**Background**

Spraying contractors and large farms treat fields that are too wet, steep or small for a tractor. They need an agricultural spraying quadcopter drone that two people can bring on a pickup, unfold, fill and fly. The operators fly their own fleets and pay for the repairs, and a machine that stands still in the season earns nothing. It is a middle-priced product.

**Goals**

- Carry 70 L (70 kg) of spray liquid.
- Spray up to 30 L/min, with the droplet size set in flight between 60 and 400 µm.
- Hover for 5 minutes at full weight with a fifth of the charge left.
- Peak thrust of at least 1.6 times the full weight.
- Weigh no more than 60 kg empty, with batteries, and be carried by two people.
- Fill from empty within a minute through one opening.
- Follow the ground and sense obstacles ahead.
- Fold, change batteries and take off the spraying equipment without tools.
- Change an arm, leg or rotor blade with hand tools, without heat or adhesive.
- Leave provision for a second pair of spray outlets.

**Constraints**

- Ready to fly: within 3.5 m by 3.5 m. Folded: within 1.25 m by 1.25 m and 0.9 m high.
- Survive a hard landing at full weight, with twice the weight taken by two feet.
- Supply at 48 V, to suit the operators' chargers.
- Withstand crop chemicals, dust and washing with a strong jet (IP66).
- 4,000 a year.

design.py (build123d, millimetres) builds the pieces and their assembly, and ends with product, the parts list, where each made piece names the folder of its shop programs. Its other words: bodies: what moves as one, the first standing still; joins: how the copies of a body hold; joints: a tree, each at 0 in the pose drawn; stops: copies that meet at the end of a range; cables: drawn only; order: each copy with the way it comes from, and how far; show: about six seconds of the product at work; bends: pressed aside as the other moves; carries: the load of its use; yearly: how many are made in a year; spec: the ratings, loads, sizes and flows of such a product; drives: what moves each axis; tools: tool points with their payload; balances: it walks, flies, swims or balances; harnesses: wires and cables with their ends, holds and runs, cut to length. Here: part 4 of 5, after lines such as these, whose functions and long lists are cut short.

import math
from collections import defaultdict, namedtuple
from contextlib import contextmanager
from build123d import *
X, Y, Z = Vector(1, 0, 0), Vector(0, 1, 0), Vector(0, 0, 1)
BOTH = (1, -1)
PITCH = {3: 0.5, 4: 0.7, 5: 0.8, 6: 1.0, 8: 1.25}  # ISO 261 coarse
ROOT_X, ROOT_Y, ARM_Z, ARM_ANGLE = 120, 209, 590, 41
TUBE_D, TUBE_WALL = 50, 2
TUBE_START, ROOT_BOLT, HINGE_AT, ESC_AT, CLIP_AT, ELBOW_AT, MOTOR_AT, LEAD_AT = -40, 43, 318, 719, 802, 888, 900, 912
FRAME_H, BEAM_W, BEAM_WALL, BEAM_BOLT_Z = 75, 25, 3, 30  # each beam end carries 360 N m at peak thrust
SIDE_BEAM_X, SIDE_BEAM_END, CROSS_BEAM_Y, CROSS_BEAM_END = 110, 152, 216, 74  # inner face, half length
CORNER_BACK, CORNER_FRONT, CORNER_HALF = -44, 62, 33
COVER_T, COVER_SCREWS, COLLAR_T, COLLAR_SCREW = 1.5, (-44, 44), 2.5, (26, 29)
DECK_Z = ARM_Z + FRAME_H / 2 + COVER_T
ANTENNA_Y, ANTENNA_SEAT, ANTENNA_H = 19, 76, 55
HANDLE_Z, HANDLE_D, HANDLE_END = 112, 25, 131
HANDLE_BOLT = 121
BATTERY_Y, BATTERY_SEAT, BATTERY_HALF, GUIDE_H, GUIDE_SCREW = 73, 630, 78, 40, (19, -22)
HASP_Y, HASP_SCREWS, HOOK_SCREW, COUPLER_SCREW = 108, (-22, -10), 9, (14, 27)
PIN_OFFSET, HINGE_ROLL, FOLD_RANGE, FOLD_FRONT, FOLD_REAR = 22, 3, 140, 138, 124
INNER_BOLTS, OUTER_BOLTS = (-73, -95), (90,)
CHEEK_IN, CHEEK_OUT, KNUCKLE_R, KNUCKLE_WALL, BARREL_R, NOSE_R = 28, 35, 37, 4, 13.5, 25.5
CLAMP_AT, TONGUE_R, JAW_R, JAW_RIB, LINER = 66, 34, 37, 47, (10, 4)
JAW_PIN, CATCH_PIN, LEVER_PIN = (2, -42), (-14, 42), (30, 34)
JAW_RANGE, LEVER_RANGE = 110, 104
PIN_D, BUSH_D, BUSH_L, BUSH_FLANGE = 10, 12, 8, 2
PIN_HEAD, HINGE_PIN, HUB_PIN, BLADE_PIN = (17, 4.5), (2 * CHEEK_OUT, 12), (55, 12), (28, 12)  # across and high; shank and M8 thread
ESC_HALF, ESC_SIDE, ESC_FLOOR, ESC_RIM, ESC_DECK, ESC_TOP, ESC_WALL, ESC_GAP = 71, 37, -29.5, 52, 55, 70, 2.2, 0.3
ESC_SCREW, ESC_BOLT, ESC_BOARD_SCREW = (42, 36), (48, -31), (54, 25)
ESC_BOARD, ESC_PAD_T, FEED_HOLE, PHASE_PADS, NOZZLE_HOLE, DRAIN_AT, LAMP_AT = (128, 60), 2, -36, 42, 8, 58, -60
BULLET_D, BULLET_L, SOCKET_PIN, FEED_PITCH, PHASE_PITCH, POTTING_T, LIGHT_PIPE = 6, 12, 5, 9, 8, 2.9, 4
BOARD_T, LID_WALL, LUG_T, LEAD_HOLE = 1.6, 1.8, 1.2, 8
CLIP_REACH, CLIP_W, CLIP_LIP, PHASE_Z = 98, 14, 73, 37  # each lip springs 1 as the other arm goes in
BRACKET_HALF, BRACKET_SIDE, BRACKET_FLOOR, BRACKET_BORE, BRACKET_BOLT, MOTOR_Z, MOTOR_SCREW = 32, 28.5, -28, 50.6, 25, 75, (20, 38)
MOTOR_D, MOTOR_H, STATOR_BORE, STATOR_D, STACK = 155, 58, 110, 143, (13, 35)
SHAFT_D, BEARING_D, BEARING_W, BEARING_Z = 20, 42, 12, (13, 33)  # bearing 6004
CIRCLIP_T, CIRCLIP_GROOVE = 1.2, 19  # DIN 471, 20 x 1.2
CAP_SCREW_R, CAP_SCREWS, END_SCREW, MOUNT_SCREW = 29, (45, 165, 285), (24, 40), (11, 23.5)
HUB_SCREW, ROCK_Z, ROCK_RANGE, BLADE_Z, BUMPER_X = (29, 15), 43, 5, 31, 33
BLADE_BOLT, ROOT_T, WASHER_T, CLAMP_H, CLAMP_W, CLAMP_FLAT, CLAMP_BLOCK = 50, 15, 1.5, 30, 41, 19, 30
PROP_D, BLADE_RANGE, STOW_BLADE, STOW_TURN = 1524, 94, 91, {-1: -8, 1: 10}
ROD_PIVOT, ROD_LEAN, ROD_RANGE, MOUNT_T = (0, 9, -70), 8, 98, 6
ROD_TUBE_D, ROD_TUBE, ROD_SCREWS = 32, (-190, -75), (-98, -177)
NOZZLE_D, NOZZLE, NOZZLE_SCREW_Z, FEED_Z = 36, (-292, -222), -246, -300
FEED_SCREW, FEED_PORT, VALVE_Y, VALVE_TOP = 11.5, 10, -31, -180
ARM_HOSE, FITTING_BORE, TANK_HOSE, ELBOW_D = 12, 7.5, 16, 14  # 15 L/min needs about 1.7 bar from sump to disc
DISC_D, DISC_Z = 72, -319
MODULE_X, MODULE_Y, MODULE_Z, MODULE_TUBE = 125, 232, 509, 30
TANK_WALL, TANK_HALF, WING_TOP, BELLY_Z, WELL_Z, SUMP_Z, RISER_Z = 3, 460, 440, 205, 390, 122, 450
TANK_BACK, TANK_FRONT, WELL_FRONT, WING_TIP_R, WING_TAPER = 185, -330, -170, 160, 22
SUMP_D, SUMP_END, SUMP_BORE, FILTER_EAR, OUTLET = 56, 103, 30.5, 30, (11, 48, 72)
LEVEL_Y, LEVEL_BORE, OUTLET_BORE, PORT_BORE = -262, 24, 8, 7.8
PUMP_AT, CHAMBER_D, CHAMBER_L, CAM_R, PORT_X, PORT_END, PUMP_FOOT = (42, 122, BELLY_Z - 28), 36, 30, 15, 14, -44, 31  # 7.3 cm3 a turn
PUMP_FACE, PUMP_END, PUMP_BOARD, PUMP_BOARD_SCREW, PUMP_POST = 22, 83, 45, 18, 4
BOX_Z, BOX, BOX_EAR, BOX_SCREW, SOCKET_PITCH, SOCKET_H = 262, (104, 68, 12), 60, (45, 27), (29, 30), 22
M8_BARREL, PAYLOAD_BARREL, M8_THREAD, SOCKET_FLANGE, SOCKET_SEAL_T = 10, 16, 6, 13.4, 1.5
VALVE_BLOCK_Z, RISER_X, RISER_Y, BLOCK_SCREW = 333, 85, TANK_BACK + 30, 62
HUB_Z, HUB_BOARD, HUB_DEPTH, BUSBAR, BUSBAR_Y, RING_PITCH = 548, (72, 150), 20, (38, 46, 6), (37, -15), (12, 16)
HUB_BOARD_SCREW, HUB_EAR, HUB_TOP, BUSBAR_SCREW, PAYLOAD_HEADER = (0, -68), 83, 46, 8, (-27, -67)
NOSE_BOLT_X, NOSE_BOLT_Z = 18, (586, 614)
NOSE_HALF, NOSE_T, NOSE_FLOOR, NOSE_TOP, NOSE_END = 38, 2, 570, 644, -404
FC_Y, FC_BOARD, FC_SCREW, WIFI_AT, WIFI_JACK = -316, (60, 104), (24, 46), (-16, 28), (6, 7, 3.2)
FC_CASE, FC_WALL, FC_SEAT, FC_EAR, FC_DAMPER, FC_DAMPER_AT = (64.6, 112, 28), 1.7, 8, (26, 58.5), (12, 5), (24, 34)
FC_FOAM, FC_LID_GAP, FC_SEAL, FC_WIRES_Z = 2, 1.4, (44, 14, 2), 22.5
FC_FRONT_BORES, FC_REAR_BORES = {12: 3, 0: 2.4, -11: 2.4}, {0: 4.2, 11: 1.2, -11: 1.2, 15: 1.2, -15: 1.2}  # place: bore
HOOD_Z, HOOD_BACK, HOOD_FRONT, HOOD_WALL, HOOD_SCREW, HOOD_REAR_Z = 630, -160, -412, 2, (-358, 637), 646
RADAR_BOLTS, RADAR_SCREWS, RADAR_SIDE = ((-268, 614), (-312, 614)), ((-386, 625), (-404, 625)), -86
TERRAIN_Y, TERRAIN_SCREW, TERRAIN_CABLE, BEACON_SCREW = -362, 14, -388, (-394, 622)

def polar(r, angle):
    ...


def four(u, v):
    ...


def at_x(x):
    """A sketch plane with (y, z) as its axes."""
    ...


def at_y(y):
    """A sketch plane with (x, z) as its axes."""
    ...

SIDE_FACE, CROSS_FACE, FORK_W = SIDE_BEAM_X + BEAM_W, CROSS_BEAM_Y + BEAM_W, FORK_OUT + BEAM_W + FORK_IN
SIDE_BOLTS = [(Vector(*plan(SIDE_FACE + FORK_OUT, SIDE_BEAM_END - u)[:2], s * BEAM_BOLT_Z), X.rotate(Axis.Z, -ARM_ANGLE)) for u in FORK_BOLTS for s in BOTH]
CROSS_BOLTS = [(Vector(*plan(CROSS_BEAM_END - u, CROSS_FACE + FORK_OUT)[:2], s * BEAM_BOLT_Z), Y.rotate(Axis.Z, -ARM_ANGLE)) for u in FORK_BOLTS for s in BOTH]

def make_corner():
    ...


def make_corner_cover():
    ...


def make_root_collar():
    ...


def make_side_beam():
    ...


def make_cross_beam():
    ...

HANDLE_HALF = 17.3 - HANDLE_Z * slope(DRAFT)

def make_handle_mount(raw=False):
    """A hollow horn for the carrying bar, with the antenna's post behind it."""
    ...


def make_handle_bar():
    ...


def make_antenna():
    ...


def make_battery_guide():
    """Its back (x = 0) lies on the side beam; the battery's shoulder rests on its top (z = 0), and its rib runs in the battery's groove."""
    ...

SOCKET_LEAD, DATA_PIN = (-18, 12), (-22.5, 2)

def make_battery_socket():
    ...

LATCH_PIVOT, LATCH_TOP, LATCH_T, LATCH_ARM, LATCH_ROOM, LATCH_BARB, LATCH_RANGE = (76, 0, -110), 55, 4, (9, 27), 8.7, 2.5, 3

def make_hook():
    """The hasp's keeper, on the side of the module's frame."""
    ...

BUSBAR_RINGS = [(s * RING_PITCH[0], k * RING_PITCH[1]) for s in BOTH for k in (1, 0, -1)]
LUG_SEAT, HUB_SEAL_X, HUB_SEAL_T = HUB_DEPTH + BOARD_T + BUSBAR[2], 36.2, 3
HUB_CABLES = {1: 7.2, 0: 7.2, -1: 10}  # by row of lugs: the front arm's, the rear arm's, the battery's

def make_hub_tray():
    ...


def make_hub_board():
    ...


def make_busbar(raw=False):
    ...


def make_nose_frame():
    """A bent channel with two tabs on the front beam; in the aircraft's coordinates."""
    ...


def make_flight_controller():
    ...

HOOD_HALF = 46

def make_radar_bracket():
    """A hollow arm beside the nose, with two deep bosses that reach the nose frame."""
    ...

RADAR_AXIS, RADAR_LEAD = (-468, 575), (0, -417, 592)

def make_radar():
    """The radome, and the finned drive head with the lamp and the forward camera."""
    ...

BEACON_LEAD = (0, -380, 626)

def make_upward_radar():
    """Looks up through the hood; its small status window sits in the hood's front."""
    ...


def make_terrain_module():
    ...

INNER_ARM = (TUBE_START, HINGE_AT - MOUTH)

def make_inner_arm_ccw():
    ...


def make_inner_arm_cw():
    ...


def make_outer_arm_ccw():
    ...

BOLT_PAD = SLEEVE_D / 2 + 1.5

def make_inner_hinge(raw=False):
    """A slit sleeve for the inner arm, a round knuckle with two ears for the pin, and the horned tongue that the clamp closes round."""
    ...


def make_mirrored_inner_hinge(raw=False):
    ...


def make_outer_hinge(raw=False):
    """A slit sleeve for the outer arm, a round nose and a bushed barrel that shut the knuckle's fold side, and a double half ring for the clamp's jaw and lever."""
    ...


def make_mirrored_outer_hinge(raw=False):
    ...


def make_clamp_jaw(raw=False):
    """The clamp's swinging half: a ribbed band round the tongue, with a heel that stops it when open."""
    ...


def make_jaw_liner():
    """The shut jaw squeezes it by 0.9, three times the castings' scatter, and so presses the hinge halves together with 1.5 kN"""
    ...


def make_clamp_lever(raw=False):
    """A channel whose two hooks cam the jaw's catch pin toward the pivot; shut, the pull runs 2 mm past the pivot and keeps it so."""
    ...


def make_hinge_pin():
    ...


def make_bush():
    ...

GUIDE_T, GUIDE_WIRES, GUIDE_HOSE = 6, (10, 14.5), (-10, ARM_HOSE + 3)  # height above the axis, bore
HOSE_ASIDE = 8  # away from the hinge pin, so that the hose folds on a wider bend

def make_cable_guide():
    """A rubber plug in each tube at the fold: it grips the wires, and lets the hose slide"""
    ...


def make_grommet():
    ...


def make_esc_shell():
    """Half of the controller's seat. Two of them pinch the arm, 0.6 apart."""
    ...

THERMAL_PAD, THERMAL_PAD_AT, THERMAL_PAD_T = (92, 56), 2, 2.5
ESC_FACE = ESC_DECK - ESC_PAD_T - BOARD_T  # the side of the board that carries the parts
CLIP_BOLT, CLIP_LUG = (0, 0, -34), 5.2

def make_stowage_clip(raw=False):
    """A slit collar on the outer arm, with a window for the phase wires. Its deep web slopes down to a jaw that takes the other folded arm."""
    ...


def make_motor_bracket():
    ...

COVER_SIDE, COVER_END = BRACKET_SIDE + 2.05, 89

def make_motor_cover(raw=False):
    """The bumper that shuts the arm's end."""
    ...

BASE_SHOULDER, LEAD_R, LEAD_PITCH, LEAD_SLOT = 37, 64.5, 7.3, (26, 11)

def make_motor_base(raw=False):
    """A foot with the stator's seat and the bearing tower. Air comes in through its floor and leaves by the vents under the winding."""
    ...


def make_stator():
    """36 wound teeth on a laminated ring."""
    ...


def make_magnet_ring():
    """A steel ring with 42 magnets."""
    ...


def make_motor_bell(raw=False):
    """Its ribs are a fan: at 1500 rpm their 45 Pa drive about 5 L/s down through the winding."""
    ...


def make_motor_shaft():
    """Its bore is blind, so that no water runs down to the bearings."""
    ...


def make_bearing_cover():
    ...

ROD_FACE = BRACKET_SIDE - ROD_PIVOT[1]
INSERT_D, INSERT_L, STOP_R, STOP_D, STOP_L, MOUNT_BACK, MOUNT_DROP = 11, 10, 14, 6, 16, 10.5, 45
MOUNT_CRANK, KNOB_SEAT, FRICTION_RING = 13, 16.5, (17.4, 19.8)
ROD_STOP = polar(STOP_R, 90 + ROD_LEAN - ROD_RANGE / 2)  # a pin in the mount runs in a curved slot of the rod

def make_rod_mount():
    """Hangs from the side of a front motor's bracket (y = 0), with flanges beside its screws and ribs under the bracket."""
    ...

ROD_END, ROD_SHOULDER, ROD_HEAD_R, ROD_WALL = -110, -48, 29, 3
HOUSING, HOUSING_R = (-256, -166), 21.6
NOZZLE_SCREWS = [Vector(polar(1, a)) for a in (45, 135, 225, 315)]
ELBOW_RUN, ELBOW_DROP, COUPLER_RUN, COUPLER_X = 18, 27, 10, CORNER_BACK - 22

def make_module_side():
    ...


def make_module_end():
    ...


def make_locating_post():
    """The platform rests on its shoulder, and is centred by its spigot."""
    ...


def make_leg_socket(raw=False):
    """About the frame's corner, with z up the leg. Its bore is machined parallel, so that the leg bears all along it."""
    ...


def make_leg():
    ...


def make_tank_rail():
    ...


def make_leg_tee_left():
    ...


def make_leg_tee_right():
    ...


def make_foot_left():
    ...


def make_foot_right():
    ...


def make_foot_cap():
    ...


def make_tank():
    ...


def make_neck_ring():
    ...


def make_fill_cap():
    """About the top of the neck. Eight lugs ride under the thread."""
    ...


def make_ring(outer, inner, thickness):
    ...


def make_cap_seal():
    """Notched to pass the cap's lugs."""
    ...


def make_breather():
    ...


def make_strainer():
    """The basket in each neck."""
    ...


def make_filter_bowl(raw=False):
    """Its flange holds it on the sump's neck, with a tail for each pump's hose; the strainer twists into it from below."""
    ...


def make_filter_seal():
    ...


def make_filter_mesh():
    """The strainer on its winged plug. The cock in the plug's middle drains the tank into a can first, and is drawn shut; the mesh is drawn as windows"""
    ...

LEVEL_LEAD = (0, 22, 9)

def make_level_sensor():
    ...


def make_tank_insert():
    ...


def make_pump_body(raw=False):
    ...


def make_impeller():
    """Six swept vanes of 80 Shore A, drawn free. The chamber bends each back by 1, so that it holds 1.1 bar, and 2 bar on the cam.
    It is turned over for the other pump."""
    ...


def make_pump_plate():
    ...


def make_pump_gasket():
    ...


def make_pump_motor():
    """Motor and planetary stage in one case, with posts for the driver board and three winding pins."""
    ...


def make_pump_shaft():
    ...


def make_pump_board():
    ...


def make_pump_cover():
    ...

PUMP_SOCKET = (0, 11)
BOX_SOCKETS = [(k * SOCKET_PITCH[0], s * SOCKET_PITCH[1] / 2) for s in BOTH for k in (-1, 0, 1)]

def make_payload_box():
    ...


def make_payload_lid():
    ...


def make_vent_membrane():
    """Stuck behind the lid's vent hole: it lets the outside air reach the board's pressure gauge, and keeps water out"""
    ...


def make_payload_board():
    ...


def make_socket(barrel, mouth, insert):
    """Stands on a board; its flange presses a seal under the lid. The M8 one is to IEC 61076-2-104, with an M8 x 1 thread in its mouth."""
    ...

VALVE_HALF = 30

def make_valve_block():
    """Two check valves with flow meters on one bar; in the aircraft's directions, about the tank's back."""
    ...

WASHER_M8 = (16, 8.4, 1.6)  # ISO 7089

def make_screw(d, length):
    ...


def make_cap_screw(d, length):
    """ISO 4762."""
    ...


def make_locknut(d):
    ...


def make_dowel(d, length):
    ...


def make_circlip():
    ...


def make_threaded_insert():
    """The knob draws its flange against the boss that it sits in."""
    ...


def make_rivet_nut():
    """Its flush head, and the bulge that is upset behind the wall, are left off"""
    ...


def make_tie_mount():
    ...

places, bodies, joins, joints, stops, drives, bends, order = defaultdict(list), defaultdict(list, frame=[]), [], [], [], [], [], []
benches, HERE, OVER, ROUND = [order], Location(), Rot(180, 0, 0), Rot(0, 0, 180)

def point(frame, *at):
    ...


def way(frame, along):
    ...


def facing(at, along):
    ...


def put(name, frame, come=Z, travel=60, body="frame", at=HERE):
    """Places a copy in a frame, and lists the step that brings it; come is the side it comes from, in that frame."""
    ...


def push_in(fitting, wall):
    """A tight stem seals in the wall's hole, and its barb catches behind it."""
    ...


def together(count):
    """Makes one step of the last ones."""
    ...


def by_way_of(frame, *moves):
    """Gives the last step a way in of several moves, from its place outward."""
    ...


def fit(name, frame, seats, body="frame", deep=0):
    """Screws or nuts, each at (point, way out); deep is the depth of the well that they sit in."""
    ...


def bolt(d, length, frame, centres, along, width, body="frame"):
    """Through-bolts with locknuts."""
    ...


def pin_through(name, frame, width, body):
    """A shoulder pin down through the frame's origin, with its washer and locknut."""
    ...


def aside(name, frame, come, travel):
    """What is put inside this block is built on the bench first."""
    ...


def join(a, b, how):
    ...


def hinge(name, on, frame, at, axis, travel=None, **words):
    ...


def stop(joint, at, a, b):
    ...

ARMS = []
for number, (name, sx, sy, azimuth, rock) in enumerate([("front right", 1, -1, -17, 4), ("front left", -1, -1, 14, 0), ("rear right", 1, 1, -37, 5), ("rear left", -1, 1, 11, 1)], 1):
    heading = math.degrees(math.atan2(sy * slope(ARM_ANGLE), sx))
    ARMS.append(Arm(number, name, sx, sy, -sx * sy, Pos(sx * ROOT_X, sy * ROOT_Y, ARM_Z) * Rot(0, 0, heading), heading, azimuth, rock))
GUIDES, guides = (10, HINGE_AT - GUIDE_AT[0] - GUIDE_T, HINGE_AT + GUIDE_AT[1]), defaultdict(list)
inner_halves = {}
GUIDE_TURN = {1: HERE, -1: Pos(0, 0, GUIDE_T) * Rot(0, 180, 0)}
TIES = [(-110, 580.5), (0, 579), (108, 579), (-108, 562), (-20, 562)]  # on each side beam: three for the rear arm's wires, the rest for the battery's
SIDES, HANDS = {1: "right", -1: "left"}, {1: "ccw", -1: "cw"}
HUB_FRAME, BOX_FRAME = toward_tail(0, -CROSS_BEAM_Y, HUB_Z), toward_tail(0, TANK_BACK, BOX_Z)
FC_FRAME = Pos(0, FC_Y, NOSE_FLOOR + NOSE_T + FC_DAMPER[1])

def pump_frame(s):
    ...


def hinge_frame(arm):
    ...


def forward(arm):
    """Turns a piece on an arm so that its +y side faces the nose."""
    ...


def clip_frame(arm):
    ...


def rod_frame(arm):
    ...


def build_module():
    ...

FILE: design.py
def build_frame():
    def end(sy):
        put("Cross beam", Pos(0, sy * (CROSS_BEAM_Y + BEAM_W / 2), ARM_Z))
        for arm in (a for a in ARMS if a.sy == sy):
            put("Corner", HERE, X * arm.sx, at=corner_frame(arm))
            fit("Screw M6x35", corner_frame(arm), CROSS_BOLTS)
    end(-1)
    for s in BOTH:
        put("Side beam", Pos(s * (SIDE_BEAM_X + BEAM_W / 2), 0, ARM_Z), Y, at=Rot(0, 0, -90 * s))
    with aside("rear frame", HERE, Y, 60):
        end(1)
    for arm in ARMS:
        f, h = arm.frame, hinge_frame(arm)
        fit("Screw M6x35", corner_frame(arm), SIDE_BOLTS)
        put("Root collar", f * at_x(CORNER_FRONT).location)
        with aside(f"{arm.name} inner arm", f, X, 130):
            tube = put(f"Inner arm {HANDS[arm.hand]}", f)
            for station in GUIDES[:2]:
                guides[arm.name].append(join(put("Cable guide", f * at_x(station).location, Z, INNER_ARM[1] - station + 20, at=GUIDE_TURN[arm.hand]), tube, "press"))
            inner_halves[arm.name] = put("Inner hinge" if arm.hand > 0 else "Mirrored inner hinge", h, X, 75)
            bolt(5, 70, h, [(x, 0, 0) for x in INNER_BOLTS], -Y, 2 * BOLT_PAD)
        bolt(6, 75, f, [(ROOT_BOLT, 0, 0)], -Y * arm.hand, 2 * CORNER_HALF)
        fit("Screw M4x10", f, [((CORNER_FRONT + COLLAR_T, y, z), X) for y, z in four(*COLLAR_SCREW)])
        put("Corner cover", f, -Z, at=Pos(0, 0, -FRAME_H / 2 - COVER_T * (arm.hand < 0)) * (OVER if arm.hand > 0 else HERE))
        fit("Screw M5x10", HERE, [((arm.sx * ROOT_X, arm.sy * (ROOT_Y + y), ARM_Z - FRAME_H / 2 - COVER_T), -Z) for y in COVER_SCREWS])
        put("Corner cover", f, at=Pos(0, 0, FRAME_H / 2 + COVER_T * (arm.hand > 0)) * (OVER if arm.hand > 0 else HERE))
    for s in BOTH:
        with aside(f"{SIDES[s]} handle", HERE, Z, 60):
            put("Handle bar", Pos(s * ROOT_X, 0, DECK_Z + HANDLE_Z) * Rot(0, 0, 90))
            for sy in BOTH:
                f = Pos(s * ROOT_X, sy * ROOT_Y, DECK_Z) * Rot(0, 0, 90 - 90 * sy)
                put("Handle mount", f, Y)
                bolt(4, 40, f, [(0, HANDLE_BOLT - ROOT_Y, HANDLE_Z)], X * s * sy, 2 * HANDLE_HALF + 0.1)
                put("Antenna", f, at=Pos(0, ANTENNA_Y, ANTENNA_SEAT))
                put("Locknut M8", f * facing((0, ANTENNA_Y, ANTENNA_SEAT - 2.4), -Z), travel=90)
        fit("Screw M5x12", HERE, [((s * ROOT_X, sy * (ROOT_Y + y), DECK_Z + 4), Z) for sy in BOTH for y in COVER_SCREWS])
        for sy in BOTH:
            f = Pos(s * SIDE_BEAM_X, sy * BATTERY_Y, BATTERY_SEAT) * Rot(0, 0, 90 - 90 * s)
            put("Battery socket" if s == sy else "Battery guide", f, -X)
            fit("Tapping screw 4.2x16", f, [((BEAM_WALL, u * GUIDE_SCREW[0], GUIDE_SCREW[1]), X) for u in BOTH], deep=BEAM_W)
        for y, z in TIES[:len(TIES) - (s < 0)]:
            join(put("Tie mount", Plane((s * SIDE_BEAM_X, y, z), x_dir=Y, z_dir=-X * s).location), f"Side beam-{1 if s > 0 else 2}", "glue")


def corner_frame(arm):
    return arm.frame * (OVER if arm.hand > 0 else HERE)


def build_nose():
    with aside("nose frame", HERE, -Y, 60):
        nose = put("Nose frame", HERE)
        dampers = [join(put("Damper", Pos(x, FC_Y + y, NOSE_FLOOR + NOSE_T), Z, 80), nose, "glue") for x, y in four(*FC_DAMPER_AT)]
        put("Upward radar", HERE, -Y)
        fit("Screw M3x8", HERE, [((s * NOSE_HALF, *BEACON_SCREW), X * s) for s in BOTH])
        put("Radar bracket", HERE, -X, 25)
        fit("Screw M5x12", HERE, [((-NOSE_HALF - 3, y, z), -X) for y, z in RADAR_BOLTS], deep=50)
        fit("Locknut M5", HERE, [((NOSE_T - NOSE_HALF, y, z), X) for y, z in RADAR_BOLTS])
        by_way_of(HERE, X * 20, Z * 70)
    tray = put("Hub tray", HUB_FRAME)
    bolt(5, 35, HERE, [(s * NOSE_BOLT_X, -CROSS_BEAM_Y - BEAM_W / 2, z) for s in BOTH for z in NOSE_BOLT_Z], -Y, BEAM_W + 4)
    by_way_of(HERE, Y * 60, Z * 120)
    top = HUB_DEPTH + BOARD_T
    with aside("hub board", HUB_FRAME, Z, 60):
        board = put("Hub board", HUB_FRAME, at=Pos(0, 0, HUB_DEPTH))
        for y in BUSBAR_Y:  # reflowed on three lands each: the screws carry the cables' pull, and no current
            join(put("Busbar", HUB_FRAME, at=Pos(0, y, top)), board, "solder")
    fit("Tapping screw 3.5x13", HUB_FRAME, [((*HUB_BOARD_SCREW, top), Z)])
    for x in (-HUB_SEAL_X - HUB_SEAL_T, HUB_SEAL_X):
        join(put("Hub lead seal", HUB_FRAME, at=at_x(x).location), tray, "glue")
    for y in BUSBAR_Y:
        fit("Tapping screw 3.5x16", HUB_FRAME, [((0, y + s * BUSBAR_SCREW, LUG_SEAT), Z) for s in BOTH])
        fit("Screw M5x6", HUB_FRAME, [((u, y + v, LUG_SEAT + LUG_T), Z) for u, v in BUSBAR_RINGS], deep=60)
    put("Terrain module", HERE, -Z)
    fit("Screw M3x8", HERE, [((s * TERRAIN_SCREW, TERRAIN_Y, NOSE_FLOOR + NOSE_T), Z) for s in BOTH])
    with aside("flight controller", HERE, Z, 80):
        case = put("Controller case", FC_FRAME)
        put("Flight controller", FC_FRAME, at=Pos(0, 0, FC_SEAT))
        fit("Tapping screw 2.9x6.5", FC_FRAME, [((x, y, FC_SEAT + BOARD_T), Z) for x, y in four(*FC_SCREW)], deep=20)
        for name, y in (("Front lead seal", -FC_CASE[1] / 2), ("Rear lead seal", FC_CASE[1] / 2 + FC_SEAL[2])):
            join(put(name, FC_FRAME, Y * math.copysign(1, y), 20, at=at_y(y).location), case, "glue")
    by_way_of(HERE, Z * 0.5, X * 3.5, Z * 80)
    joins.extend([damper, case, "glue"] for damper in dampers)
    put("Radar", HERE, -Y, 70)
    bolt(5, 16, HERE, [(RADAR_SIDE - 2.4, y, z) for y, z in RADAR_SCREWS], -X, 9.2)
    by_way_of(HERE, X * 28, Z * 70)
    lid_z = FC_CASE[2] + FC_LID_GAP
    with aside("controller lid", HERE, Z, 80):
        lid = put("Controller lid", FC_FRAME, at=Pos(0, 0, lid_z))
        join(put("Controller gasket", FC_FRAME, -Z, 20, at=Pos(0, 0, lid_z - FC_FOAM)), lid, "glue")
    by_way_of(HERE, Z * 0.7, X * 3.5, Z * 80)
    fit("Tapping screw 2.9x9.5", FC_FRAME, [((x, y, lid_z + 2), Z) for x, y in four(*FC_EAR)], deep=50)


def build_motor(arm, body):
    f, rotor = arm.frame * Pos(MOTOR_AT, 0, MOTOR_Z), f"{arm.name} rotor"
    spun = f * Rot(0, 0, arm.azimuth - arm.heading)
    with aside(f"{arm.name} motor", f, X, 120):
        base = put("Motor base", f, body=body)
        for z, come in zip(BEARING_Z, (-Z, Z)):
            join(put("Bearing outer ring", f, come, 40, body, Pos(0, 0, z)), base, "press")
            put("Bearing inner ring", f, come, 40, rotor, Pos(0, 0, z))
            together(2)
            if come == -Z:
                put("Bearing spacer", f, Z, 40, rotor, Pos(0, 0, z + BEARING_W))
        join(put("Phase grommet", f, -Z, 20, body, Pos(-LEAD_R, 0, 0)), base, "press")
        stator = join(put("Stator", f, body=body), base, "glue")
        with aside(f"{arm.name} bell", f, Z, 70):  # balanced to G 6.3 with putty between the ribs, which is left off
            bell = put("Motor bell", spun, body=rotor)
            shaft = join(put("Motor shaft", spun, Z, 70, rotor), bell, "press")
            ring = join(put("Magnet ring", spun, -Z, 60, rotor), bell, "glue")
        for k in (1, 0):
            join(f"Bearing inner ring-{2 * arm.number - k}", shaft, "press")
        join(put("Circlip", f, -Z, 20, rotor, Pos(0, 0, BEARING_Z[0] - CIRCLIP_T - 0.05)), shaft, "snap")
        put("Bearing cover", f, -Z, 20, body, Pos(0, 0, 6))
        fit("Screw M3x6", f, [((*polar(CAP_SCREW_R, a), 6), -Z) for a in CAP_SCREWS], body)
        put("Motor bracket", f, -Z, 30, body, Pos(0, 0, -MOTOR_Z))
        fit("Screw M6x16", f, [((x, y, -5), -Z) for x, y in four(*MOTOR_SCREW)], body, 100)
    hinge(rotor, body, f, (0, 0, 0), Z * arm.hand)
    drives.append({"joint": rotor, "by": [stator, ring], "rated": 22, "peak": 40, "speed": 12000})


def build_outer_arm(arm):
    f, h, body = arm.frame, hinge_frame(arm), f"{arm.name} fold"
    jaw_body, lever_body = f"{arm.name} jaw", f"{arm.name} lever"
    clamp, esc, end = h * Pos(CLAMP_AT, 0, 0) * Rot(0, 90 - 90 * arm.hand, 0), f * Pos(ESC_AT, 0, 0), f * Pos(MOTOR_AT, 0, 0)
    with aside(f"{arm.name} outer arm", f, X, 130):
        tube = put(f"Outer arm {HANDS[arm.hand]}", f, body=body)
        guides[arm.name].append(join(put("Cable guide", f * at_x(GUIDES[2]).location, -Z, 60, body, GUIDE_TURN[arm.hand]), tube, "press"))
        half = join(put("Outer hinge" if arm.hand > 0 else "Mirrored outer hinge", h, -X, 70, body), tube, "clamp")
        bolt(5, 70, h, [(x, 0, 0) for x in OUTER_BOLTS], -Y, 2 * BOLT_PAD, body)
        for s in BOTH:
            join(put("Bush", h * facing((0, PIN_OFFSET, s * (CHEEK_IN - BUSH_FLANGE)), Z * s), Z, 12, body), half, "press")
        join(put("Grommet", esc, Z, 20, body, Pos(FEED_HOLE, 0, TUBE_D / 2)), tube, "press")
        for turn in (HERE, ROUND):
            join(put("Esc shell", esc * turn, Y, 50, body), tube, "clamp")
        bolt(4, 14, esc, [(s * ESC_BOLT[0], 0, ESC_BOLT[1]) for s in BOTH], -Y * arm.sx, 8.6, body)
        join(put("Stowage clip", f, X, 150, body, f.inverse() * clip_frame(arm)), tube, "clamp")
        bolt(4, 16, clip_frame(arm), [CLIP_BOLT], -Y, 2 * CLIP_LUG, body)
    pin_through("Hinge pin", h * facing((0, PIN_OFFSET, 0), Z * arm.hand), HINGE_PIN[0], "frame")
    with aside(jaw_body, clamp, -Y, 70):
        jaw = put("Clamp jaw", clamp, body=jaw_body)
        liner = join(put("Jaw liner", clamp, Y, 50, jaw_body), jaw, "glue")
    join(put("Jaw pin", clamp * facing((-10, *JAW_PIN), X), Z * arm.hand, 40, body), half, "press")
    catch = join(put("Lever pin", clamp * facing((-14, *CATCH_PIN), X), Z * arm.hand, 40, jaw_body), jaw, "press")
    lever = put("Clamp lever", clamp, Z, 50, lever_body)
    washer = put("Wave washer", clamp, Y, 30, body, facing((9.8, *LEVER_PIN), X))
    join(put("Lever pin", clamp * facing((-14, *LEVER_PIN), X), Z * arm.hand, 40, body), half, "press")
    build_motor(arm, body)
    if arm.sy > 0:
        push_in(put("Hose elbow", f, body=body, at=Pos(ELBOW_AT, 0, GUIDE_HOSE[0])), f"Motor bracket-{arm.number}")
        by_way_of(f, Z * 20, X * 80)
        put("Hose coupler", f, -X, 45)
        fit("Screw M4x10", f, [((CORNER_BACK - 3, s * COUPLER_SCREW[0], -COUPLER_SCREW[1]), -X) for s in BOTH])
        join(put("Lead grommet", esc, Z, 15, body, Pos(NOZZLE_HOLE, 0, TUBE_D / 2)), tube, "press")
        join(put("Lead grommet", f * facing((LEAD_AT, 0, BRACKET_FLOOR), -Z), Z, 15, body), f"Motor bracket-{arm.number}", "press")
    bolt(5, 65, end, [(s * BRACKET_BOLT, 0, 0) for s in BOTH], -Y * arm.sx, 2 * BRACKET_SIDE, body)
    put("Motor cover", end, X, 60, body)
    fit("Screw M3x6", end, [((END_SCREW[0], s * (COVER_SIDE - 0.06), END_SCREW[1]), Y * s) for s in BOTH], body)
    mount = end * forward(arm) * Pos(0, BRACKET_SIDE, 0)
    with aside(f"{arm.name} rod mount", mount, Y, 40):
        plate = put("Rear rod mount" if arm.sy > 0 else "Rod mount", mount, body=body)
        if arm.sy > 0:
            join(put("Stop pin", mount * facing((-arm.sx * ROD_STOP[0], MOUNT_CRANK - STOP_L, ROD_PIVOT[2] + ROD_STOP[1]), Y), Z, 20, body), plate, "press")
        else:
            join(put("Threaded insert", mount * facing((0, MOUNT_T, ROD_PIVOT[2]), Y), -Z, 25, body), plate, "press")
    fit("Screw M4x14", mount, [((x, MOUNT_T, z), Y) for x, z in four(*MOUNT_SCREW)], body)
    if arm.sy > 0:
        build_spray_rod(arm)
    with aside(f"{arm.name} controller", esc, Z, 50):
        lid = put("Esc lid", esc, body=body)
        join(put("Thermal pad", esc, -Z, 40, body, Pos(THERMAL_PAD_AT, 0, ESC_DECK - ESC_PAD_T)), lid, "glue")
        with aside(f"{arm.name} controller board", esc, -Z, 40):
            board = put("Esc board", esc, body=body, at=Pos(0, 0, ESC_DECK - ESC_PAD_T) * OVER)
            for socket, x in (("Feed socket", FEED_HOLE), ("Phase socket", PHASE_PADS)):
                join(put(socket, esc, -Z, 30, body, Pos(x, 0, ESC_FACE)), board, "solder")
        fit("Screw M3x6", esc, [((x, y, ESC_FACE), -Z) for x, y in four(*ESC_BOARD_SCREW)], body)
        join(put("Arm lamp", esc, Z, 30, body), lid, "glue")
        join(put("Potting", esc, body=body), lid, "glue")
        benches[-1][-1] = {"put": benches[-1][-1]["put"], "in_place": "poured"}
    fit("Screw M4x8", esc, [((x, s * ESC_SIDE, ESC_SCREW[1]), Y * s) for x, s in four(ESC_SCREW[0], 1)], body)
    hinge(body, "frame", h, (0, PIN_OFFSET, 0), Z, (0, FOLD_RANGE), after={**stowed(arm), lever_body: LEVER_RANGE, jaw_body: JAW_RANGE}, holds_by=[liner, inner_halves[arm.name]])
    hinge(lever_body, body, clamp, (0, *LEVER_PIN), -X, (0, LEVER_RANGE), holds_by=[washer, lever])
    hinge(jaw_body, body, clamp, (0, *JAW_PIN), X, (0, JAW_RANGE), after={lever_body: LEVER_RANGE}, holds_by=[catch, lever])
    for joint, at, other in ((body, 0, inner_halves[arm.name]), (body, FOLD_RANGE, inner_halves[arm.name]), (lever_body, LEVER_RANGE, lever), (jaw_body, JAW_RANGE, jaw)):
        stop(joint, at, half, other)


def stowed(arm):
    """Hub across the arm, blades side by side along it, spray rod up."""
    turn = ((arm.heading + 90 - arm.azimuth) * arm.hand + STOW_TURN[arm.sy]) % 360
    return {f"{arm.name} rock": -arm.rock, f"{arm.name} rotor": turn, f"{arm.name} blade 1": STOW_BLADE, f"{arm.name} blade 2": -STOW_BLADE, **({f"{arm.name} rod": ROD_RANGE} if arm.sy > 0 else {})}


def build_propeller(arm):
    rotor, rock = f"{arm.name} rotor", f"{arm.name} rock"
    f = arm.frame * Pos(MOTOR_AT, 0, MOTOR_Z + MOTOR_H) * Rot(0, 0, arm.azimuth - arm.heading)
    tilted = f * Pos(0, 0, ROCK_Z) * Rot(0, arm.rock, 0) * Pos(0, 0, -ROCK_Z)
    bracket = put("Hub bracket", f, body=rotor)
    fit("Screw M6x16", f, [((x, y, 5), Z) for x, y in four(*HUB_SCREW)], rotor)
    for s in BOTH:
        join(put("Bumper", f, body=rotor, at=Pos(s * BUMPER_X, 0, 5)), bracket, "glue")
    with aside(f"{arm.name} propeller", f, Z, 70):  # its two blades are paired to 0.1% by their static moments
        clamp = put("Blade clamp", tilted, body=rock)
        for s in BOTH:
            join(put("Bush", tilted * facing((0, s * CLAMP_FLAT, ROCK_Z), Y * s), Z, 20, rock), clamp, "press")
        for k, turn in enumerate((HERE, ROUND), 1):
            root, name = tilted * turn * Pos(BLADE_BOLT, 0, BLADE_Z), f"{arm.name} blade {k}"
            washers = [put("Blade washer", root, X, 45, rock, Pos(0, 0, z)) for z in (ROOT_T / 2, -ROOT_T / 2 - WASHER_T)]
            blade = put(f"Blade {HANDS[arm.hand]}", root, X, 45, name)
            put("Blade pin", root, Z, 45, rock, Pos(0, 0, CLAMP_H / 2))
            fit("Locknut M8", root, [((0, 0, -CLAMP_H / 2), -Z)], rock)  # it squeezes the fork and sets the blade's friction
            hinge(name, rock, root, (0, 0, 0), Z, (-BLADE_RANGE, BLADE_RANGE), holds_by=[washers[0], blade])
            for s in BOTH:
                stop(name, s * BLADE_RANGE, blade, clamp)
    pin_through("Hub pin", f * facing((0, 0, ROCK_Z), -Y), HUB_PIN[0], rotor)
    hinge(rock, rotor, f, (0, 0, ROCK_Z), Y, (-ROCK_RANGE - arm.rock, ROCK_RANGE - arm.rock), holds_by="load")
    joints.insert(-2, joints.pop())


def build_spray_rod(arm):
    f, rod, disc = rod_frame(arm), f"{arm.name} rod", f"{arm.name} disc"
    with aside(rod, f, -Y, 50):
        head = put("Spray rod", f, body=rod)
        join(put("Threaded insert", f * facing((0, ROD_FACE, 0), Y), -Z, 25, rod), head, "press")
        join(put("Lead grommet", f, Z, 15, rod, Pos(0, 0, ROD_SHOULDER)), head, "press")
        tube = join(put("Rod tube", f, -Z, 50, rod, Rot(0, -90, 0)), head, "glue")  # epoxy fills the draft of both bores
        join(put("Nozzle housing", f, -Z, 40, rod), tube, "glue")
        for z, width in zip(ROD_SCREWS, (37.9, 37.4)):
            bolt(4, 45, f, [(0, 0, z)], -X * arm.sx, width, rod)
        motor, shaft = put("Nozzle motor", f, -Z, 60, rod), put("Nozzle shaft", f, -Z, 60, disc)
        together(2)
        fit("Screw M3x8", f, [(out * (HOUSING_R + 0.02) + Z * NOZZLE_SCREW_Z, out) for out in NOZZLE_SCREWS], rod)
        cap = put("Feed cap", f, -Z, 50, rod)
        fit("Screw M3x8", f, [((s * FEED_SCREW, 0, NOZZLE[0] - 2.5), -Z) for s in BOTH], rod)
        push_in(put("Drip valve", f, -Y, 30, rod), cap)
        put("Spray disc", f, -Z, 30, disc)
        fit("Screw M3x16", f, [((0, 0, DISC_Z), -Z)], disc)
    knob = put("Knob", f * facing((0, ROD_FACE + KNOB_SEAT, 0), Y), Z, 40, f"{arm.name} knob")
    hinge(rod, f"{arm.name} fold", f, (0, 0, 0), -Y * arm.sx, (0, ROD_RANGE), after={f"{arm.name} knob": 180}, holds_by=[knob, f"Rear rod mount-{arm.number - 2}"])
    joints.append({"name": f"{arm.name} knob", "type": "screw", "on": rod, "moves": f"{arm.name} knob", "at": point(f), "axis": way(f, Y), "pitch": PITCH[8], "range": [0, 4000], "comes_out": True})
    for at in (0, ROD_RANGE):
        stop(rod, at, head, f"Stop pin-{arm.number - 2}")
    hinge(disc, rod, f, (0, 0, DISC_Z), -Z)
    # Droplet size is set with the flow: 16000 rpm (60 um) up to 2.5 L/min, and 3100 rpm (400 um) at the full 15 L/min
    drives.append({"joint": disc, "by": [motor, shaft], "rated": 0.13, "peak": 0.25, "speed": 96000})


build_module()
with aside("platform", HERE, Z, 200):
    build_frame()
    build_nose()
    for arm in ARMS:
        build_outer_arm(arm)
for k, (s, y) in enumerate(four(1, HASP_Y), 1):
    side = Pos(s * SIDE_FACE, y, ARM_Z) * Rot(0, 0, 90 - 90 * s)
    for z in HASP_SCREWS:
        join(put("Rivet nut", side * facing((0, 0, z), X), travel=15), f"Side beam-{1 if s > 0 else 2}", "crimp")
    join(put("Hasp", side), f"Hook-{k}", "clamp")  # its lever draws the loop over centre against the hook, and is drawn shut
    by_way_of(side, -Z * 4, X * 40)
    fit("Screw M4x12", side, [((1.5, 0, z), X) for z in HASP_SCREWS])
put("Cable cover", HUB_FRAME)
fit("Tapping screw 3.5x13", HUB_FRAME, [((0, s * HUB_EAR, HUB_DEPTH + 2), Z) for s in BOTH])
put("Hood", HERE, travel=80)
fit("Tapping screw 3.5x13", HERE, [*(((s * (HOOD_HALF - 0.25), *HOOD_SCREW), X * s) for s in BOTH), ((0, HOOD_BACK - 0.88, HOOD_REAR_Z), Y)], deep=45)
by_way_of(HERE, Y * 30, Z * 200)
for k, s in enumerate(BOTH, 1):
    bay = Pos(0, s * BATTERY_Y, BATTERY_SEAT) * Rot(0, 0, 90 - 90 * s)
    name = f"{'rear' if s > 0 else 'front'} battery"
    sides = {f"{name} latch {n}": bay * turn for n, turn in enumerate((HERE, ROUND), 1)}
    pack = put("Battery", bay, Z, 380, name)
    put("Battery handle", bay, body=name)
    latches = [put("Battery latch", frame, body=side) for side, frame in sides.items()]
    together(4)
    joints.append({"name": name, "type": "slide", "on": "frame", "moves": name, "at": point(bay), "axis": [0, 0, 1], "range": [0, 240], "comes_out": True,
                   "after": dict.fromkeys(sides, LATCH_RANGE), "holds_by": "hand"})
    stop(name, 0, pack, f"Battery socket-{k}")
    for latch, (side, frame) in zip(latches, sides.items()):
        hinge(side, name, frame, LATCH_PIVOT, -Y, (0, LATCH_RANGE), holds_by=[latch, pack])
for arm in ARMS:
    build_propeller(arm)


# ---------------------------------------------------------------- wiring and hoses

FEED_AMPS, PHASE_AMPS, PEAK_AMPS = 80, 85, 190  # of one arm: hovering full, and for seconds
PAYLOAD_PINS = ["PAYLOAD"] * 6 + ["GND"] * 8 + ["CANH", "CANL", "LINK_TX", "LINK_RX"]
LINK_PINS = ["+12V", "+12V", "GND", "GND", "CANH", "CANL", "LINK_TX", "LINK_RX", *(f"THROTTLE{arm.number}" for arm in ARMS), "BUS"]
LUG_RUN = 15  # straight from a lug to the hub's lead seal
CAN_PAIR = [("CANH", "yellow"), ("CANL", "green")]
harnesses = []


def terminal(copy, by, frame, at, out, **words):
    return {"on": copy, "by": by, "at": point(frame, *at), "out": way(frame, out), **words}


def plug(board, ref, **words):
    return {"board": board, "ref": ref, **words}


def hold(frame, at, along, **words):
    return {"at": point(frame, *at), "along": way(frame, along), **words}


def tie(s, k, radius):
    return hold(HERE, (s * (SIDE_BEAM_X - 4.3 - radius), *TIES[k]), Y, tie=f"Tie mount-{k + 1 + len(TIES) * (s < 0)}")


def lugs(s, row, mm2):
    """The ring terminals (DIN 46234, for that section of wire) on both busbars, on one side of the aircraft."""
    return {name: terminal(f"Busbar-{k}", "ring M5", HUB_FRAME, (-s * RING_PITCH[0], y + row * RING_PITCH[1], LUG_SEAT), -X * s, row=[0, 1, 0], mm2=mm2, fitted_in_place=True)
            for k, (name, y) in enumerate(zip(("plus", "minus"), BUSBAR_Y), 1)}


def hub_seals(s, row):
    """The holds in the bores of the hub's lead seal beside those lugs."""
    return {f"{name} seal": hold(HUB_FRAME, (-s * (HUB_SEAL_X + HUB_SEAL_T / 2), y + row * RING_PITCH[1], LUG_SEAT + HUB_CABLES[row] / 2), X, by=f"Hub lead seal-{1 if s > 0 else 2}")
            for name, y in zip(("plus", "minus"), BUSBAR_Y)}


def bullets(socket, frame, at, out, pitch):
    return terminal(socket, "bullet", frame, at, out, row=way(frame, Y), pitch=pitch, amps=120, mm2=16)


def pairs(a, b, nets):
    """A signal cable of one or two twisted pairs."""
    return {"kind": f"{len(nets) // 2}x2x0.14 twisted pair cable", "d": 3.5, "from": a, "to": b, "cores": [[net, str(k), str(k), colour, 0.03] for k, (net, colour) in enumerate(nets, 1)]}


def lead_seal(side, k):
    """The hold in one bore of the flight controller's front (-1) or rear (1) seal."""
    name, bores = ("Rear", FC_REAR_BORES) if side > 0 else ("Front", FC_FRONT_BORES)
    return hold(FC_FRAME, (list(bores)[k], side * (FC_CASE[1] + FC_SEAL[2]) / 2, FC_WIRES_Z), Y, by=f"{name} lead seal-1")


def harness(name, after, ends, runs, holds=None, **content):
    harnesses.append({"name": name, "after": after, "ends": ends, "holds": holds or {}, "runs": runs, **content})


def straight_through(nets, size):
    return [[net, f"a.{k}", f"b.{k}", f"{size} {colour}", *amps] for k, (net, colour, *amps) in enumerate(nets, 1)]


def hose(name, after, d, a, b, via):
    """A spiral in its wall keeps it open on the fold's tight bend; it is drawn plain"""
    harness(name, after, {"a": a, "b": b}, [["a", *via, "b"]], cables=[{"kind": f"black PU hose {d}x{d - 3}", "colour": "black", "d": d, "from": "a", "to": "b"}])


def wire_arm(arm):
    f, s, esc, after = arm.frame, arm.sx, f"Esc board-{arm.number}", f"@{arm.name} rod mount"
    holds = {f"g{k}": hold(f, (x + GUIDE_T / 2, 0, GUIDE_WIRES[0]), X, by=copy) for k, (x, copy) in enumerate(zip(GUIDES, guides[arm.name]))}
    first, beam, row = "g0", [], int(arm.sy < 0)
    holds.update(hub_seals(s, row))
    holds["fork"] = hold(f, (ESC_AT + FEED_HOLE - 55, 0, -6), X)
    if arm.sy > 0:
        holds.update({f"t{k}": tie(s, k, 6.6) for k in range(3)})
        first, beam = "t0", ["t0", 115, "t1", 113, "t2", 142, [s * 84, 165, 599]]
    harness(f"{arm.name} arm", after,
            {**lugs(s, row, 16), "a": plug("Hub board-1", f"J{2 + arm.number}", keyed="numbered label"), "b": plug(esc, "J3"),
             "power": bullets(f"Feed socket-{arm.number}", f, (ESC_AT + FEED_HOLE, 0, ESC_FACE - BULLET_L), -Z, FEED_PITCH)},
            [["plus", LUG_RUN, "plus seal", 115 if beam else 106, first], ["minus", LUG_RUN, "minus seal", 130 if beam else 122, *([] if beam else [point(f, CORNER_BACK - 6, 0, 0)]), first],
             ["a", 172 if beam else 130, first], {"via": [*beam, "g0", 247, "g1"], "cover": "ties"}, ["g1", 194, point(f, HINGE_AT, -14 * arm.hand, GUIDE_WIRES[0]), "g2"],
             {"via": ["g2", 242, "fork"], "cover": "ties"}, ["fork", 72, "power"], ["fork", 80, "b"]], holds,
            wires=[["VBAT", "plus.1", "power.1", "AWG6 silicone red", FEED_AMPS], ["GND", "minus.1", "power.2", "AWG6 silicone black", FEED_AMPS]],
            cables=[pairs("a", "b", [(f"THROTTLE{arm.number}>THROTTLE", "white"), ("GND>RETURN", "black"), *CAN_PAIR])])
    harness(f"{arm.name} phases", after,
            {"a": bullets(f"Phase socket-{arm.number}", f, (ESC_AT + PHASE_PADS + BULLET_L / 2, 0, PHASE_Z), X, PHASE_PITCH),
             "b": terminal(f"Stator-{arm.number}", "lead", f, (MOTOR_AT - LEAD_R, 0, MOTOR_Z + STACK[0] - 6), -Z, row=way(f, Y), pitch=LEAD_PITCH)},
            [["a", 88, point(f, CLIP_AT, 0, PHASE_Z), "b"]], wires=straight_through([(phase, "black", PHASE_AMPS) for phase in "UVW"], "AWG6 silicone"))
    if arm.sy < 0:
        return
    k, rod = arm.number - 2, rod_frame(arm)
    harness(f"{arm.name} nozzle", f"Knob-{k}", {"a": plug(esc, "J4", fitted_in_place=True), "b": terminal(f"Nozzle motor-{k}", "lead", rod, (0, 0, NOZZLE[1] + 6), Z)},
            [["a", 77, "seat"], {"via": ["seat", 220, point(f, ELBOW_AT - 12, 0, 9), "bracket", 98, point(rod, -4 * s, -8, 0), "rod", 178, *(point(rod, 0, 8, z) for z in ROD_SCREWS), "b"], "cover": "sleeve"}],
            {"seat": hold(f, (ESC_AT + NOZZLE_HOLE, 0, TUBE_D / 2 - 2), Z, by=f"Lead grommet-{3 * k - 2}"), "bracket": hold(f, (LEAD_AT, 0, BRACKET_FLOOR + 2), Z, by=f"Lead grommet-{3 * k - 1}"),
             "rod": hold(rod, (0, 0, ROD_SHOULDER - 2), Z, by=f"Lead grommet-{3 * k}")},
            wires=straight_through([("NOZZLE", "red", 3), ("GND", "black", 3), *CAN_PAIR], "AWG22 silicone"))
    hose(f"{arm.name} arm hose", f"Hinge pin-{arm.number}", ARM_HOSE, terminal(f"Hose coupler-{k}", "fitting", f, (COUPLER_X + COUPLER_RUN, 0, GUIDE_HOSE[0]), X, after=f"Hose coupler-{k}"),
         terminal(f"Hose elbow-{k}", "fitting", f, (ELBOW_AT - ELBOW_RUN, 0, GUIDE_HOSE[0]), -X),
         [1002, *(point(f, x + GUIDE_T / 2, -arm.hand * HOSE_ASIDE, GUIDE_HOSE[0]) for x in GUIDES)])
    hose(f"{arm.name} rod hose", f"Knob-{k}", ARM_HOSE, terminal(f"Hose elbow-{k}", "fitting", f, (ELBOW_AT, 0, GUIDE_HOSE[0] - ELBOW_DROP), -Z),
         terminal(f"Drip valve-{k}", "fitting", rod, (0, VALVE_Y, VALVE_TOP), Z), [216, point(rod, 0, VALVE_Y, ROD_TUBE[1])])


def box_socket(k, by):
    return terminal(f"Socket-{2 + k}" if k else "Payload socket-1", by, BOX_FRAME, (*BOX_SOCKETS[k], BOX[2] + 1 + BOARD_T + SOCKET_H), Z, row=[1, 0, 0], keyed="coded inserts")


def wire_side(k, s):
    name, pump = SIDES[s], pump_frame(s)
    lead = lambda u: terminal(f"Battery socket-{k}", "lead", HERE, (s * (SIDE_BEAM_X + SOCKET_LEAD[0]), s * BATTERY_Y + u * SOCKET_LEAD[1], BATTERY_SEAT - GUIDE_H + 0.35), -Z)
    holds, leads = {"front": tie(s, 3, 8), **hub_seals(s, -1)}, [["a", 81, "front"], ["b", 93, "front"], ["data", 61, "front"]]
    if s > 0:
        holds["rear"], leads = tie(s, 4, 8.9), [["a", 131, "rear"], ["b", 145, "rear"], ["data", 116, "rear"], ["rear", 91, "front"]]
    harness(f"{name} battery", "Screw M5x6-12", {**lugs(s, -1, 35), "a": lead(1), "b": lead(2), "data": lead(0), "hub": plug("Hub board-1", f"J{8 + k}", keyed="either fits: one bus")},
            [["plus", LUG_RUN, "plus seal", 114, "front"], ["minus", LUG_RUN, "minus seal", 129, "front"], ["hub", 177, [s * 40, -174, 472], [s * 85, -165, 540], "front"], *leads], holds,
            cables=[pairs("data", "hub", CAN_PAIR)],
            wires=[["VBAT", "a.1", "plus.1", "AWG2 silicone red", 2 * FEED_AMPS], ["GND", "b.1", "minus.1", "AWG2 silicone black", 2 * FEED_AMPS]])
    port = lambda side: terminal(f"Pump body-{k}", "fitting", pump, (side * s * PORT_X, PORT_END, 0), -Y)
    valve = lambda side: terminal("Valve block-1", "fitting", HERE, (s * RISER_X, RISER_Y, VALVE_BLOCK_Z + side * VALVE_HALF), Z * side)
    hose(f"{name} suction hose", "Valve block-1", TANK_HOSE, terminal("Filter bowl-1", "fitting", HERE, (s * OUTLET[0], *OUTLET[1:]), Y), port(1), [115])
    hose(f"{name} pump hose", "Valve block-1", TANK_HOSE, port(-1), valve(-1), [345, [s * 70, 168, 76]])
    hose(f"{name} riser", "Hasp-4", TANK_HOSE, valve(1), terminal(f"Hose coupler-{k}", "fitting", ARMS[1 + k].frame, (COUPLER_X, 0, -62), -Z), [180])
    harness(f"{name} pump cable", "Valve block-1", {"a": box_socket(4 - s, "M8 4"), "b": terminal(f"Socket-{k}", "M8 4", pump, (*PUMP_SOCKET, PUMP_END + PUMP_POST + BOARD_T + SOCKET_H), Z, row=[1, 0, 0])},
            [["a", 90, "b"]], cables=[{"kind": "4x0.34 cable", "d": 4.7, "from": "a", "to": "b", "amps": 2.7}])

def wire_nose():
    fc = "Flight controller-1"
    harness("hub link", "Radar-1", {"a": plug("Hub board-1", "J7"), "b": plug(fc, "J1", fitted_in_place=True)}, [["a", 65, "beam", 60, "seal", 20, "b"]],
            {"seal": lead_seal(1, 0), "beam": hold(HERE, (0, -CROSS_BEAM_Y - BEAM_W / 2, ARM_Z + FRAME_H / 2 + 2.5), Y, by="tape", on="Cross beam-1")},
            wires=straight_through([(net, *{"+12V": ("red", 1), "GND": ("black", 1)}.get(net, ("white",))) for net in LINK_PINS], "AWG26"))
    units = (("Radar", RADAR_LEAD, Y, 0.8, 50, [("USB_P", "white"), ("USB_N", "blue")]), ("Upward radar", BEACON_LEAD, Y, 0.2, 38, []), ("Terrain module", (0, TERRAIN_CABLE, NOSE_FLOOR), Z, 0.25, 40, []))
    for k, (unit, at, out, amps, length, video) in enumerate(units):
        harness(f"{unit.lower()} lead", "Radar-1", {"a": plug(fc, f"J{2 + k}", keyed="either four-pin plug fits: one bus", fitted_in_place=True), "b": terminal(f"{unit}-1", "lead", HERE, at, out)},
                [{"via": ["a", 20, "seal", length, "b"], "cover": "twisted"}], {"seal": lead_seal(-1, k)},
                wires=straight_through([("+12V", "red", amps), ("GND", "black", amps), *CAN_PAIR, *video], "AWG26"))
    jack = {"exit": [0, 1, 0], "fitted_in_place": True}
    wifi = terminal(fc, "U.FL", FC_FRAME * Pos(*WIFI_AT, FC_SEAT + BOARD_T), WIFI_JACK, Z, **jack)
    jacks = [plug(fc, "J5", **jack), wifi, plug(fc, "J6", **jack), plug(fc, "J7", **jack)]
    for arm in ARMS:
        s, sy = arm.sx, arm.sy
        holds = {"side": hold(HERE, (s * 113, -112, ARM_Z + FRAME_H / 2 + 0.7), Y, by="tape", on=f"Side beam-{1 if s > 0 else 2}")} if sy > 0 else {}
        holds["beam"] = hold(HERE, (s * (25 + 5 * sy), -CROSS_BEAM_Y - BEAM_W / 2, ARM_Z + FRAME_H / 2 + 0.7), Y, by="tape", on="Cross beam-1")
        holds["seal"] = lead_seal(1, arm.number)
        down, inward = [[s * 115, sy * 205, 650], [s * 109, sy * 170, 642], [s * 108, sy * 145, 636]], [[s * 88, -150, 622], [s * 45, -185, 634]]
        harness(f"{arm.name} antenna", "Radar-1",
                {"a": terminal(f"Antenna-{2 - s + (sy < 0)}", "lead", HERE, (s * ROOT_X, sy * (ROOT_Y + ANTENNA_Y), DECK_Z + ANTENNA_SEAT - 13), -Z), "b": jacks[arm.number - 1]},
                [["a", 385, *down, "side", 165, *inward, "beam", 60, "seal", 50, "b"] if sy > 0 else ["a", 260, *down, *inward, "beam", 56, "seal", 26 + 2 * s, "b"]], holds,
                cables=[{"kind": "coax 1.13", "d": 1.13, "from": "a", "to": "b"}])


def along_module(s, d):
    """Three ties on the inner face of the module's side. The payload cable's are releasable, so that the module comes off by hand"""
    return {name: hold(HERE, (s * (MODULE_X - (MODULE_TUBE + d) / 2 - 0.3), y, MODULE_Z), Y, tie=f"Module side-{1 if s > 0 else 2}") for name, y in (("front", -85), ("middle", 0), ("rear", 85))}


for arm in ARMS:
    wire_arm(arm)
for k, s in enumerate(BOTH, 1):
    wire_side(k, s)
wire_nose()
harness("payload cable", "Hasp-4", {"a": plug("Hub board-1", "J8"), "b": box_socket(0, "push-pull 18")},
        [["a", 140, "front", 86, "middle", 86, "rear", 405, [45, 250, 400], [29, 300, 290], "b"]], along_module(1, 8),
        cables=[{"kind": "18x0.25 cable", "d": 8, "from": "a", "to": "b",
                 "cores": [[net, str(k), str(k), *{"PAYLOAD": ("red", 1), "GND": ("black", 0.75)}.get(net, ("white",))] for k, net in enumerate(PAYLOAD_PINS, 1)]}])
harness("level sensor lead", "Leg tee right-4", {"a": terminal("Level sensor-1", "lead", Pos(0, LEVEL_Y, RISER_Z), LEVEL_LEAD, Y), "b": box_socket(2, "M8 4")},
        [["a", 230, [-80, -185, 462], "front", 86, "middle", 86, "rear", 375, [-45, 240, 390], [-29, 280, 285], "b"]], along_module(-1, 3.9),
        cables=[{"kind": "4x0.14 cable", "d": 3.9, "from": "a", "to": "b", "amps": 0.01}])
harness("flow meter lead", "Valve block-1", {"a": terminal("Valve block-1", "lead", HERE, (0, TANK_BACK + 3, VALVE_BLOCK_Z), Y), "b": box_socket(1, "M8 4")}, [["a", 125, "b"]],
        cables=[{"kind": "4x0.14 cable", "d": 3.9, "from": "a", "to": "b", "amps": 0.02}])


def copies(name, piece):
    return [place * piece for place in places[name]]


if __name__ == "__main__":
    assembly = Compound(children=[
        *copies("Module end", make_module_end()),  # Module end
        *copies("Module side", make_module_side()),  # Module side
        *copies("Leg socket", make_leg_socket()),  # Leg socket
        *copies("Locating post", make_locating_post()),  # Locating post
        *copies("Screw M4x45", make_screw(4, 45)),  # Screw M4x45
        *copies("Locknut M4", make_locknut(4)),  # Locknut M4
        *copies("Rivet nut", make_rivet_nut()),  # Rivet nut
        *copies("Hook", make_hook()),  # Hook
        *copies("Screw M4x12", make_screw(4, 12)),  # Screw M4x12
        *copies("Leg", make_leg()),  # Leg
        *copies("Foot left", make_foot_left()),  # Foot left
        *copies("Foot cap", make_foot_cap()),  # Foot cap
        *copies("Foot right", make_foot_right()),  # Foot right
        *copies("Tank", make_tank()),  # Tank
        *copies("Neck ring", make_neck_ring()),  # Neck ring
        *copies("Tank insert", make_tank_insert()),  # Tank insert
        *copies("Screw M4x8", make_screw(4, 8)),  # Screw M4x8
        *copies("Level sensor", make_level_sensor()),  # Level sensor
        *copies("Filter bowl", make_filter_bowl()),  # Filter bowl
        *copies("Filter mesh", make_filter_mesh()),  # Filter mesh
        *copies("Filter seal", make_filter_seal()),  # Filter seal
        *copies("Pump body", make_pump_body()),  # Pump body
        *copies("Shaft seal", make_ring(16, 8, 5)),  # Shaft seal
        *copies("Pump motor", make_pump_motor()),  # Pump motor
        *copies("Pump shaft", make_pump_shaft()),  # Pump shaft
        *copies("Screw M3x16", make_screw(3, 16)),  # Screw M3x16
        *copies("Impeller", make_impeller()),  # Impeller
        *copies("Pump gasket", make_pump_gasket()),  # Pump gasket
        *copies("Pump plate", make_pump_plate()),  # Pump plate
        *copies("Screw M3x8", make_screw(3, 8)),  # Screw M3x8
        *copies("Pump board", make_pump_board()),  # Pump board
        *copies("Socket", make_socket(M8_BARREL, 8, 5.2)),  # Socket
        *copies("Pump cover", make_pump_cover()),  # Pump cover
        *copies("Payload box", make_payload_box()),  # Payload box
        *copies("Payload board", make_payload_board()),  # Payload board
        *copies("Payload socket", make_socket(PAYLOAD_BARREL, 13, 10)),  # Payload socket
        *copies("Payload lid", make_payload_lid()),  # Payload lid
        *copies("Vent membrane", make_vent_membrane()),  # Vent membrane
        *copies("Tapping screw 2.9x13", make_screw(2.9, 13)),  # Tapping screw 2.9x13
        *copies("Valve block", make_valve_block()),  # Valve block
        *copies("Tank rail", make_tank_rail()),  # Tank rail
        *copies("Screw M4x10", make_screw(4, 10)),  # Screw M4x10
        *copies("Leg tee left", make_leg_tee_left()),  # Leg tee left
        *copies("Leg tee right", make_leg_tee_right()),  # Leg tee right
        *copies("Screw M4x40", make_screw(4, 40)),  # Screw M4x40
        *copies("Strainer", make_strainer()),  # Strainer
        *copies("Fill cap", make_fill_cap()),  # Fill cap
        *copies("Cap seal", make_cap_seal()),  # Cap seal
        *copies("Breather", make_breather()),  # Breather
        *copies("Cross beam", make_cross_beam()),  # Cross beam
        *copies("Corner", make_corner()),  # Corner
        *copies("Screw M6x35", make_screw(6, 35)),  # Screw M6x35
        *copies("Side beam", make_side_beam()),  # Side beam
        *copies("Root collar", make_root_collar()),  # Root collar
        *copies("Inner arm ccw", make_inner_arm_ccw()),  # Inner arm ccw
        *copies("Cable guide", make_cable_guide()),  # Cable guide
        *copies("Inner hinge", make_inner_hinge()),  # Inner hinge
        *copies("Mirrored inner hinge", make_mirrored_inner_hinge()),  # Mirrored inner hinge
        *copies("Cap screw M5x70", make_cap_screw(5, 70)),  # Cap screw M5x70
        *copies("Locknut M5", make_locknut(5)),  # Locknut M5
        *copies("Cap screw M6x75", make_cap_screw(6, 75)),  # Cap screw M6x75
        *copies("Locknut M6", make_locknut(6)),  # Locknut M6
        *copies("Corner cover", make_corner_cover()),  # Corner cover
        *copies("Screw M5x10", make_screw(5, 10)),  # Screw M5x10
        *copies("Inner arm cw", make_inner_arm_cw()),  # Inner arm cw
        *copies("Handle bar", make_handle_bar()),  # Handle bar
        *copies("Handle mount", make_handle_mount()),  # Handle mount
        *copies("Antenna", make_antenna()),  # Antenna
        *copies("Locknut M8", make_locknut(8)),  # Locknut M8
        *copies("Screw M5x12", make_screw(5, 12)),  # Screw M5x12
        *copies("Battery socket", make_battery_socket()),  # Battery socket
        *copies("Tapping screw 4.2x16", make_screw(4.2, 16)),  # Tapping screw 4.2x16
        *copies("Battery guide", make_battery_guide()),  # Battery guide
        *copies("Tie mount", make_tie_mount()),  # Tie mount
        *copies("Nose frame", make_nose_frame()),  # Nose frame
        *copies("Upward radar", make_upward_radar()),  # Upward radar
        *copies("Radar bracket", make_radar_bracket()),  # Radar bracket
        *copies("Hub tray", make_hub_tray()),  # Hub tray
        *copies("Screw M5x35", make_screw(5, 35)),  # Screw M5x35
        *copies("Hub board", make_hub_board()),  # Hub board
        *copies("Tapping screw 3.5x13", make_screw(3.5, 13)),  # Tapping screw 3.5x13
        *copies("Busbar", make_busbar()),  # Busbar
        *copies("Tapping screw 3.5x16", make_screw(3.5, 16)),  # Tapping screw 3.5x16
        *copies("Screw M5x6", make_screw(5, 6)),  # Screw M5x6
        *copies("Terrain module", make_terrain_module()),  # Terrain module
        *copies("Flight controller", make_flight_controller()),  # Flight controller
        *copies("Screw M3x6", make_screw(3, 6)),  # Screw M3x6
        *copies("Radar", make_radar()),  # Radar
        *copies("Screw M5x16", make_screw(5, 16)),  # Screw M5x16
        *copies("Outer arm ccw", make_outer_arm_ccw()),  # Outer arm ccw
        *copies("Outer hinge", make_outer_hinge()),  # Outer hinge
        *copies("Mirrored outer hinge", make_mirrored_outer_hinge()),  # Mirrored outer hinge
        *copies("Bush", make_bush()),  # Bush
        *copies("Clamp jaw", make_clamp_jaw()),  # Clamp jaw
        *copies("Jaw liner", make_jaw_liner()),  # Jaw liner
        *copies("Jaw pin", make_dowel(6, 20)),  # Jaw pin
        *copies("Lever pin", make_dowel(6, 28)),  # Lever pin
        *copies("Clamp lever", make_clamp_lever()),  # Clamp lever
        *copies("Wave washer", make_ring(12, 6.4, 0.5)),  # Wave washer
        *copies("Grommet", make_grommet()),  # Grommet
        *copies("Esc shell", make_esc_shell()),  # Esc shell
        *copies("Screw M4x14", make_screw(4, 14)),  # Screw M4x14
        *copies("Stowage clip", make_stowage_clip()),  # Stowage clip
        *copies("Screw M4x16", make_screw(4, 16)),  # Screw M4x16
        *copies("Hinge pin", make_hinge_pin()),  # Hinge pin
        *copies("Washer M8", make_ring(*WASHER_M8)),  # Washer M8
        *copies("Motor base", make_motor_base()),  # Motor base
        *copies("Bearing outer ring", make_ring(BEARING_D, 27.1, BEARING_W)),  # Bearing outer ring
        *copies("Bearing inner ring", make_ring(27, SHAFT_D, BEARING_W)),  # Bearing inner ring
        *copies("Stator", make_stator()),  # Stator
        *copies("Motor bell", make_motor_bell()),  # Motor bell
        *copies("Motor shaft", make_motor_shaft()),  # Motor shaft
        *copies("Magnet ring", make_magnet_ring()),  # Magnet ring
        *copies("Circlip", make_circlip()),  # Circlip
        *copies("Bearing cover", make_bearing_cover()),  # Bearing cover
        *copies("Motor bracket", make_motor_bracket()),  # Motor bracket
        *copies("Screw M6x16", make_screw(6, 16)),  # Screw M6x16
        *copies("Cap screw M5x65", make_cap_screw(5, 65)),  # Cap screw M5x65
        *copies("Motor cover", make_motor_cover()),  # Motor cover
        *copies("Rod mount", make_rod_mount()),  # Rod mount
        *copies("Threaded insert", make_threaded_insert()),  # Threaded insert
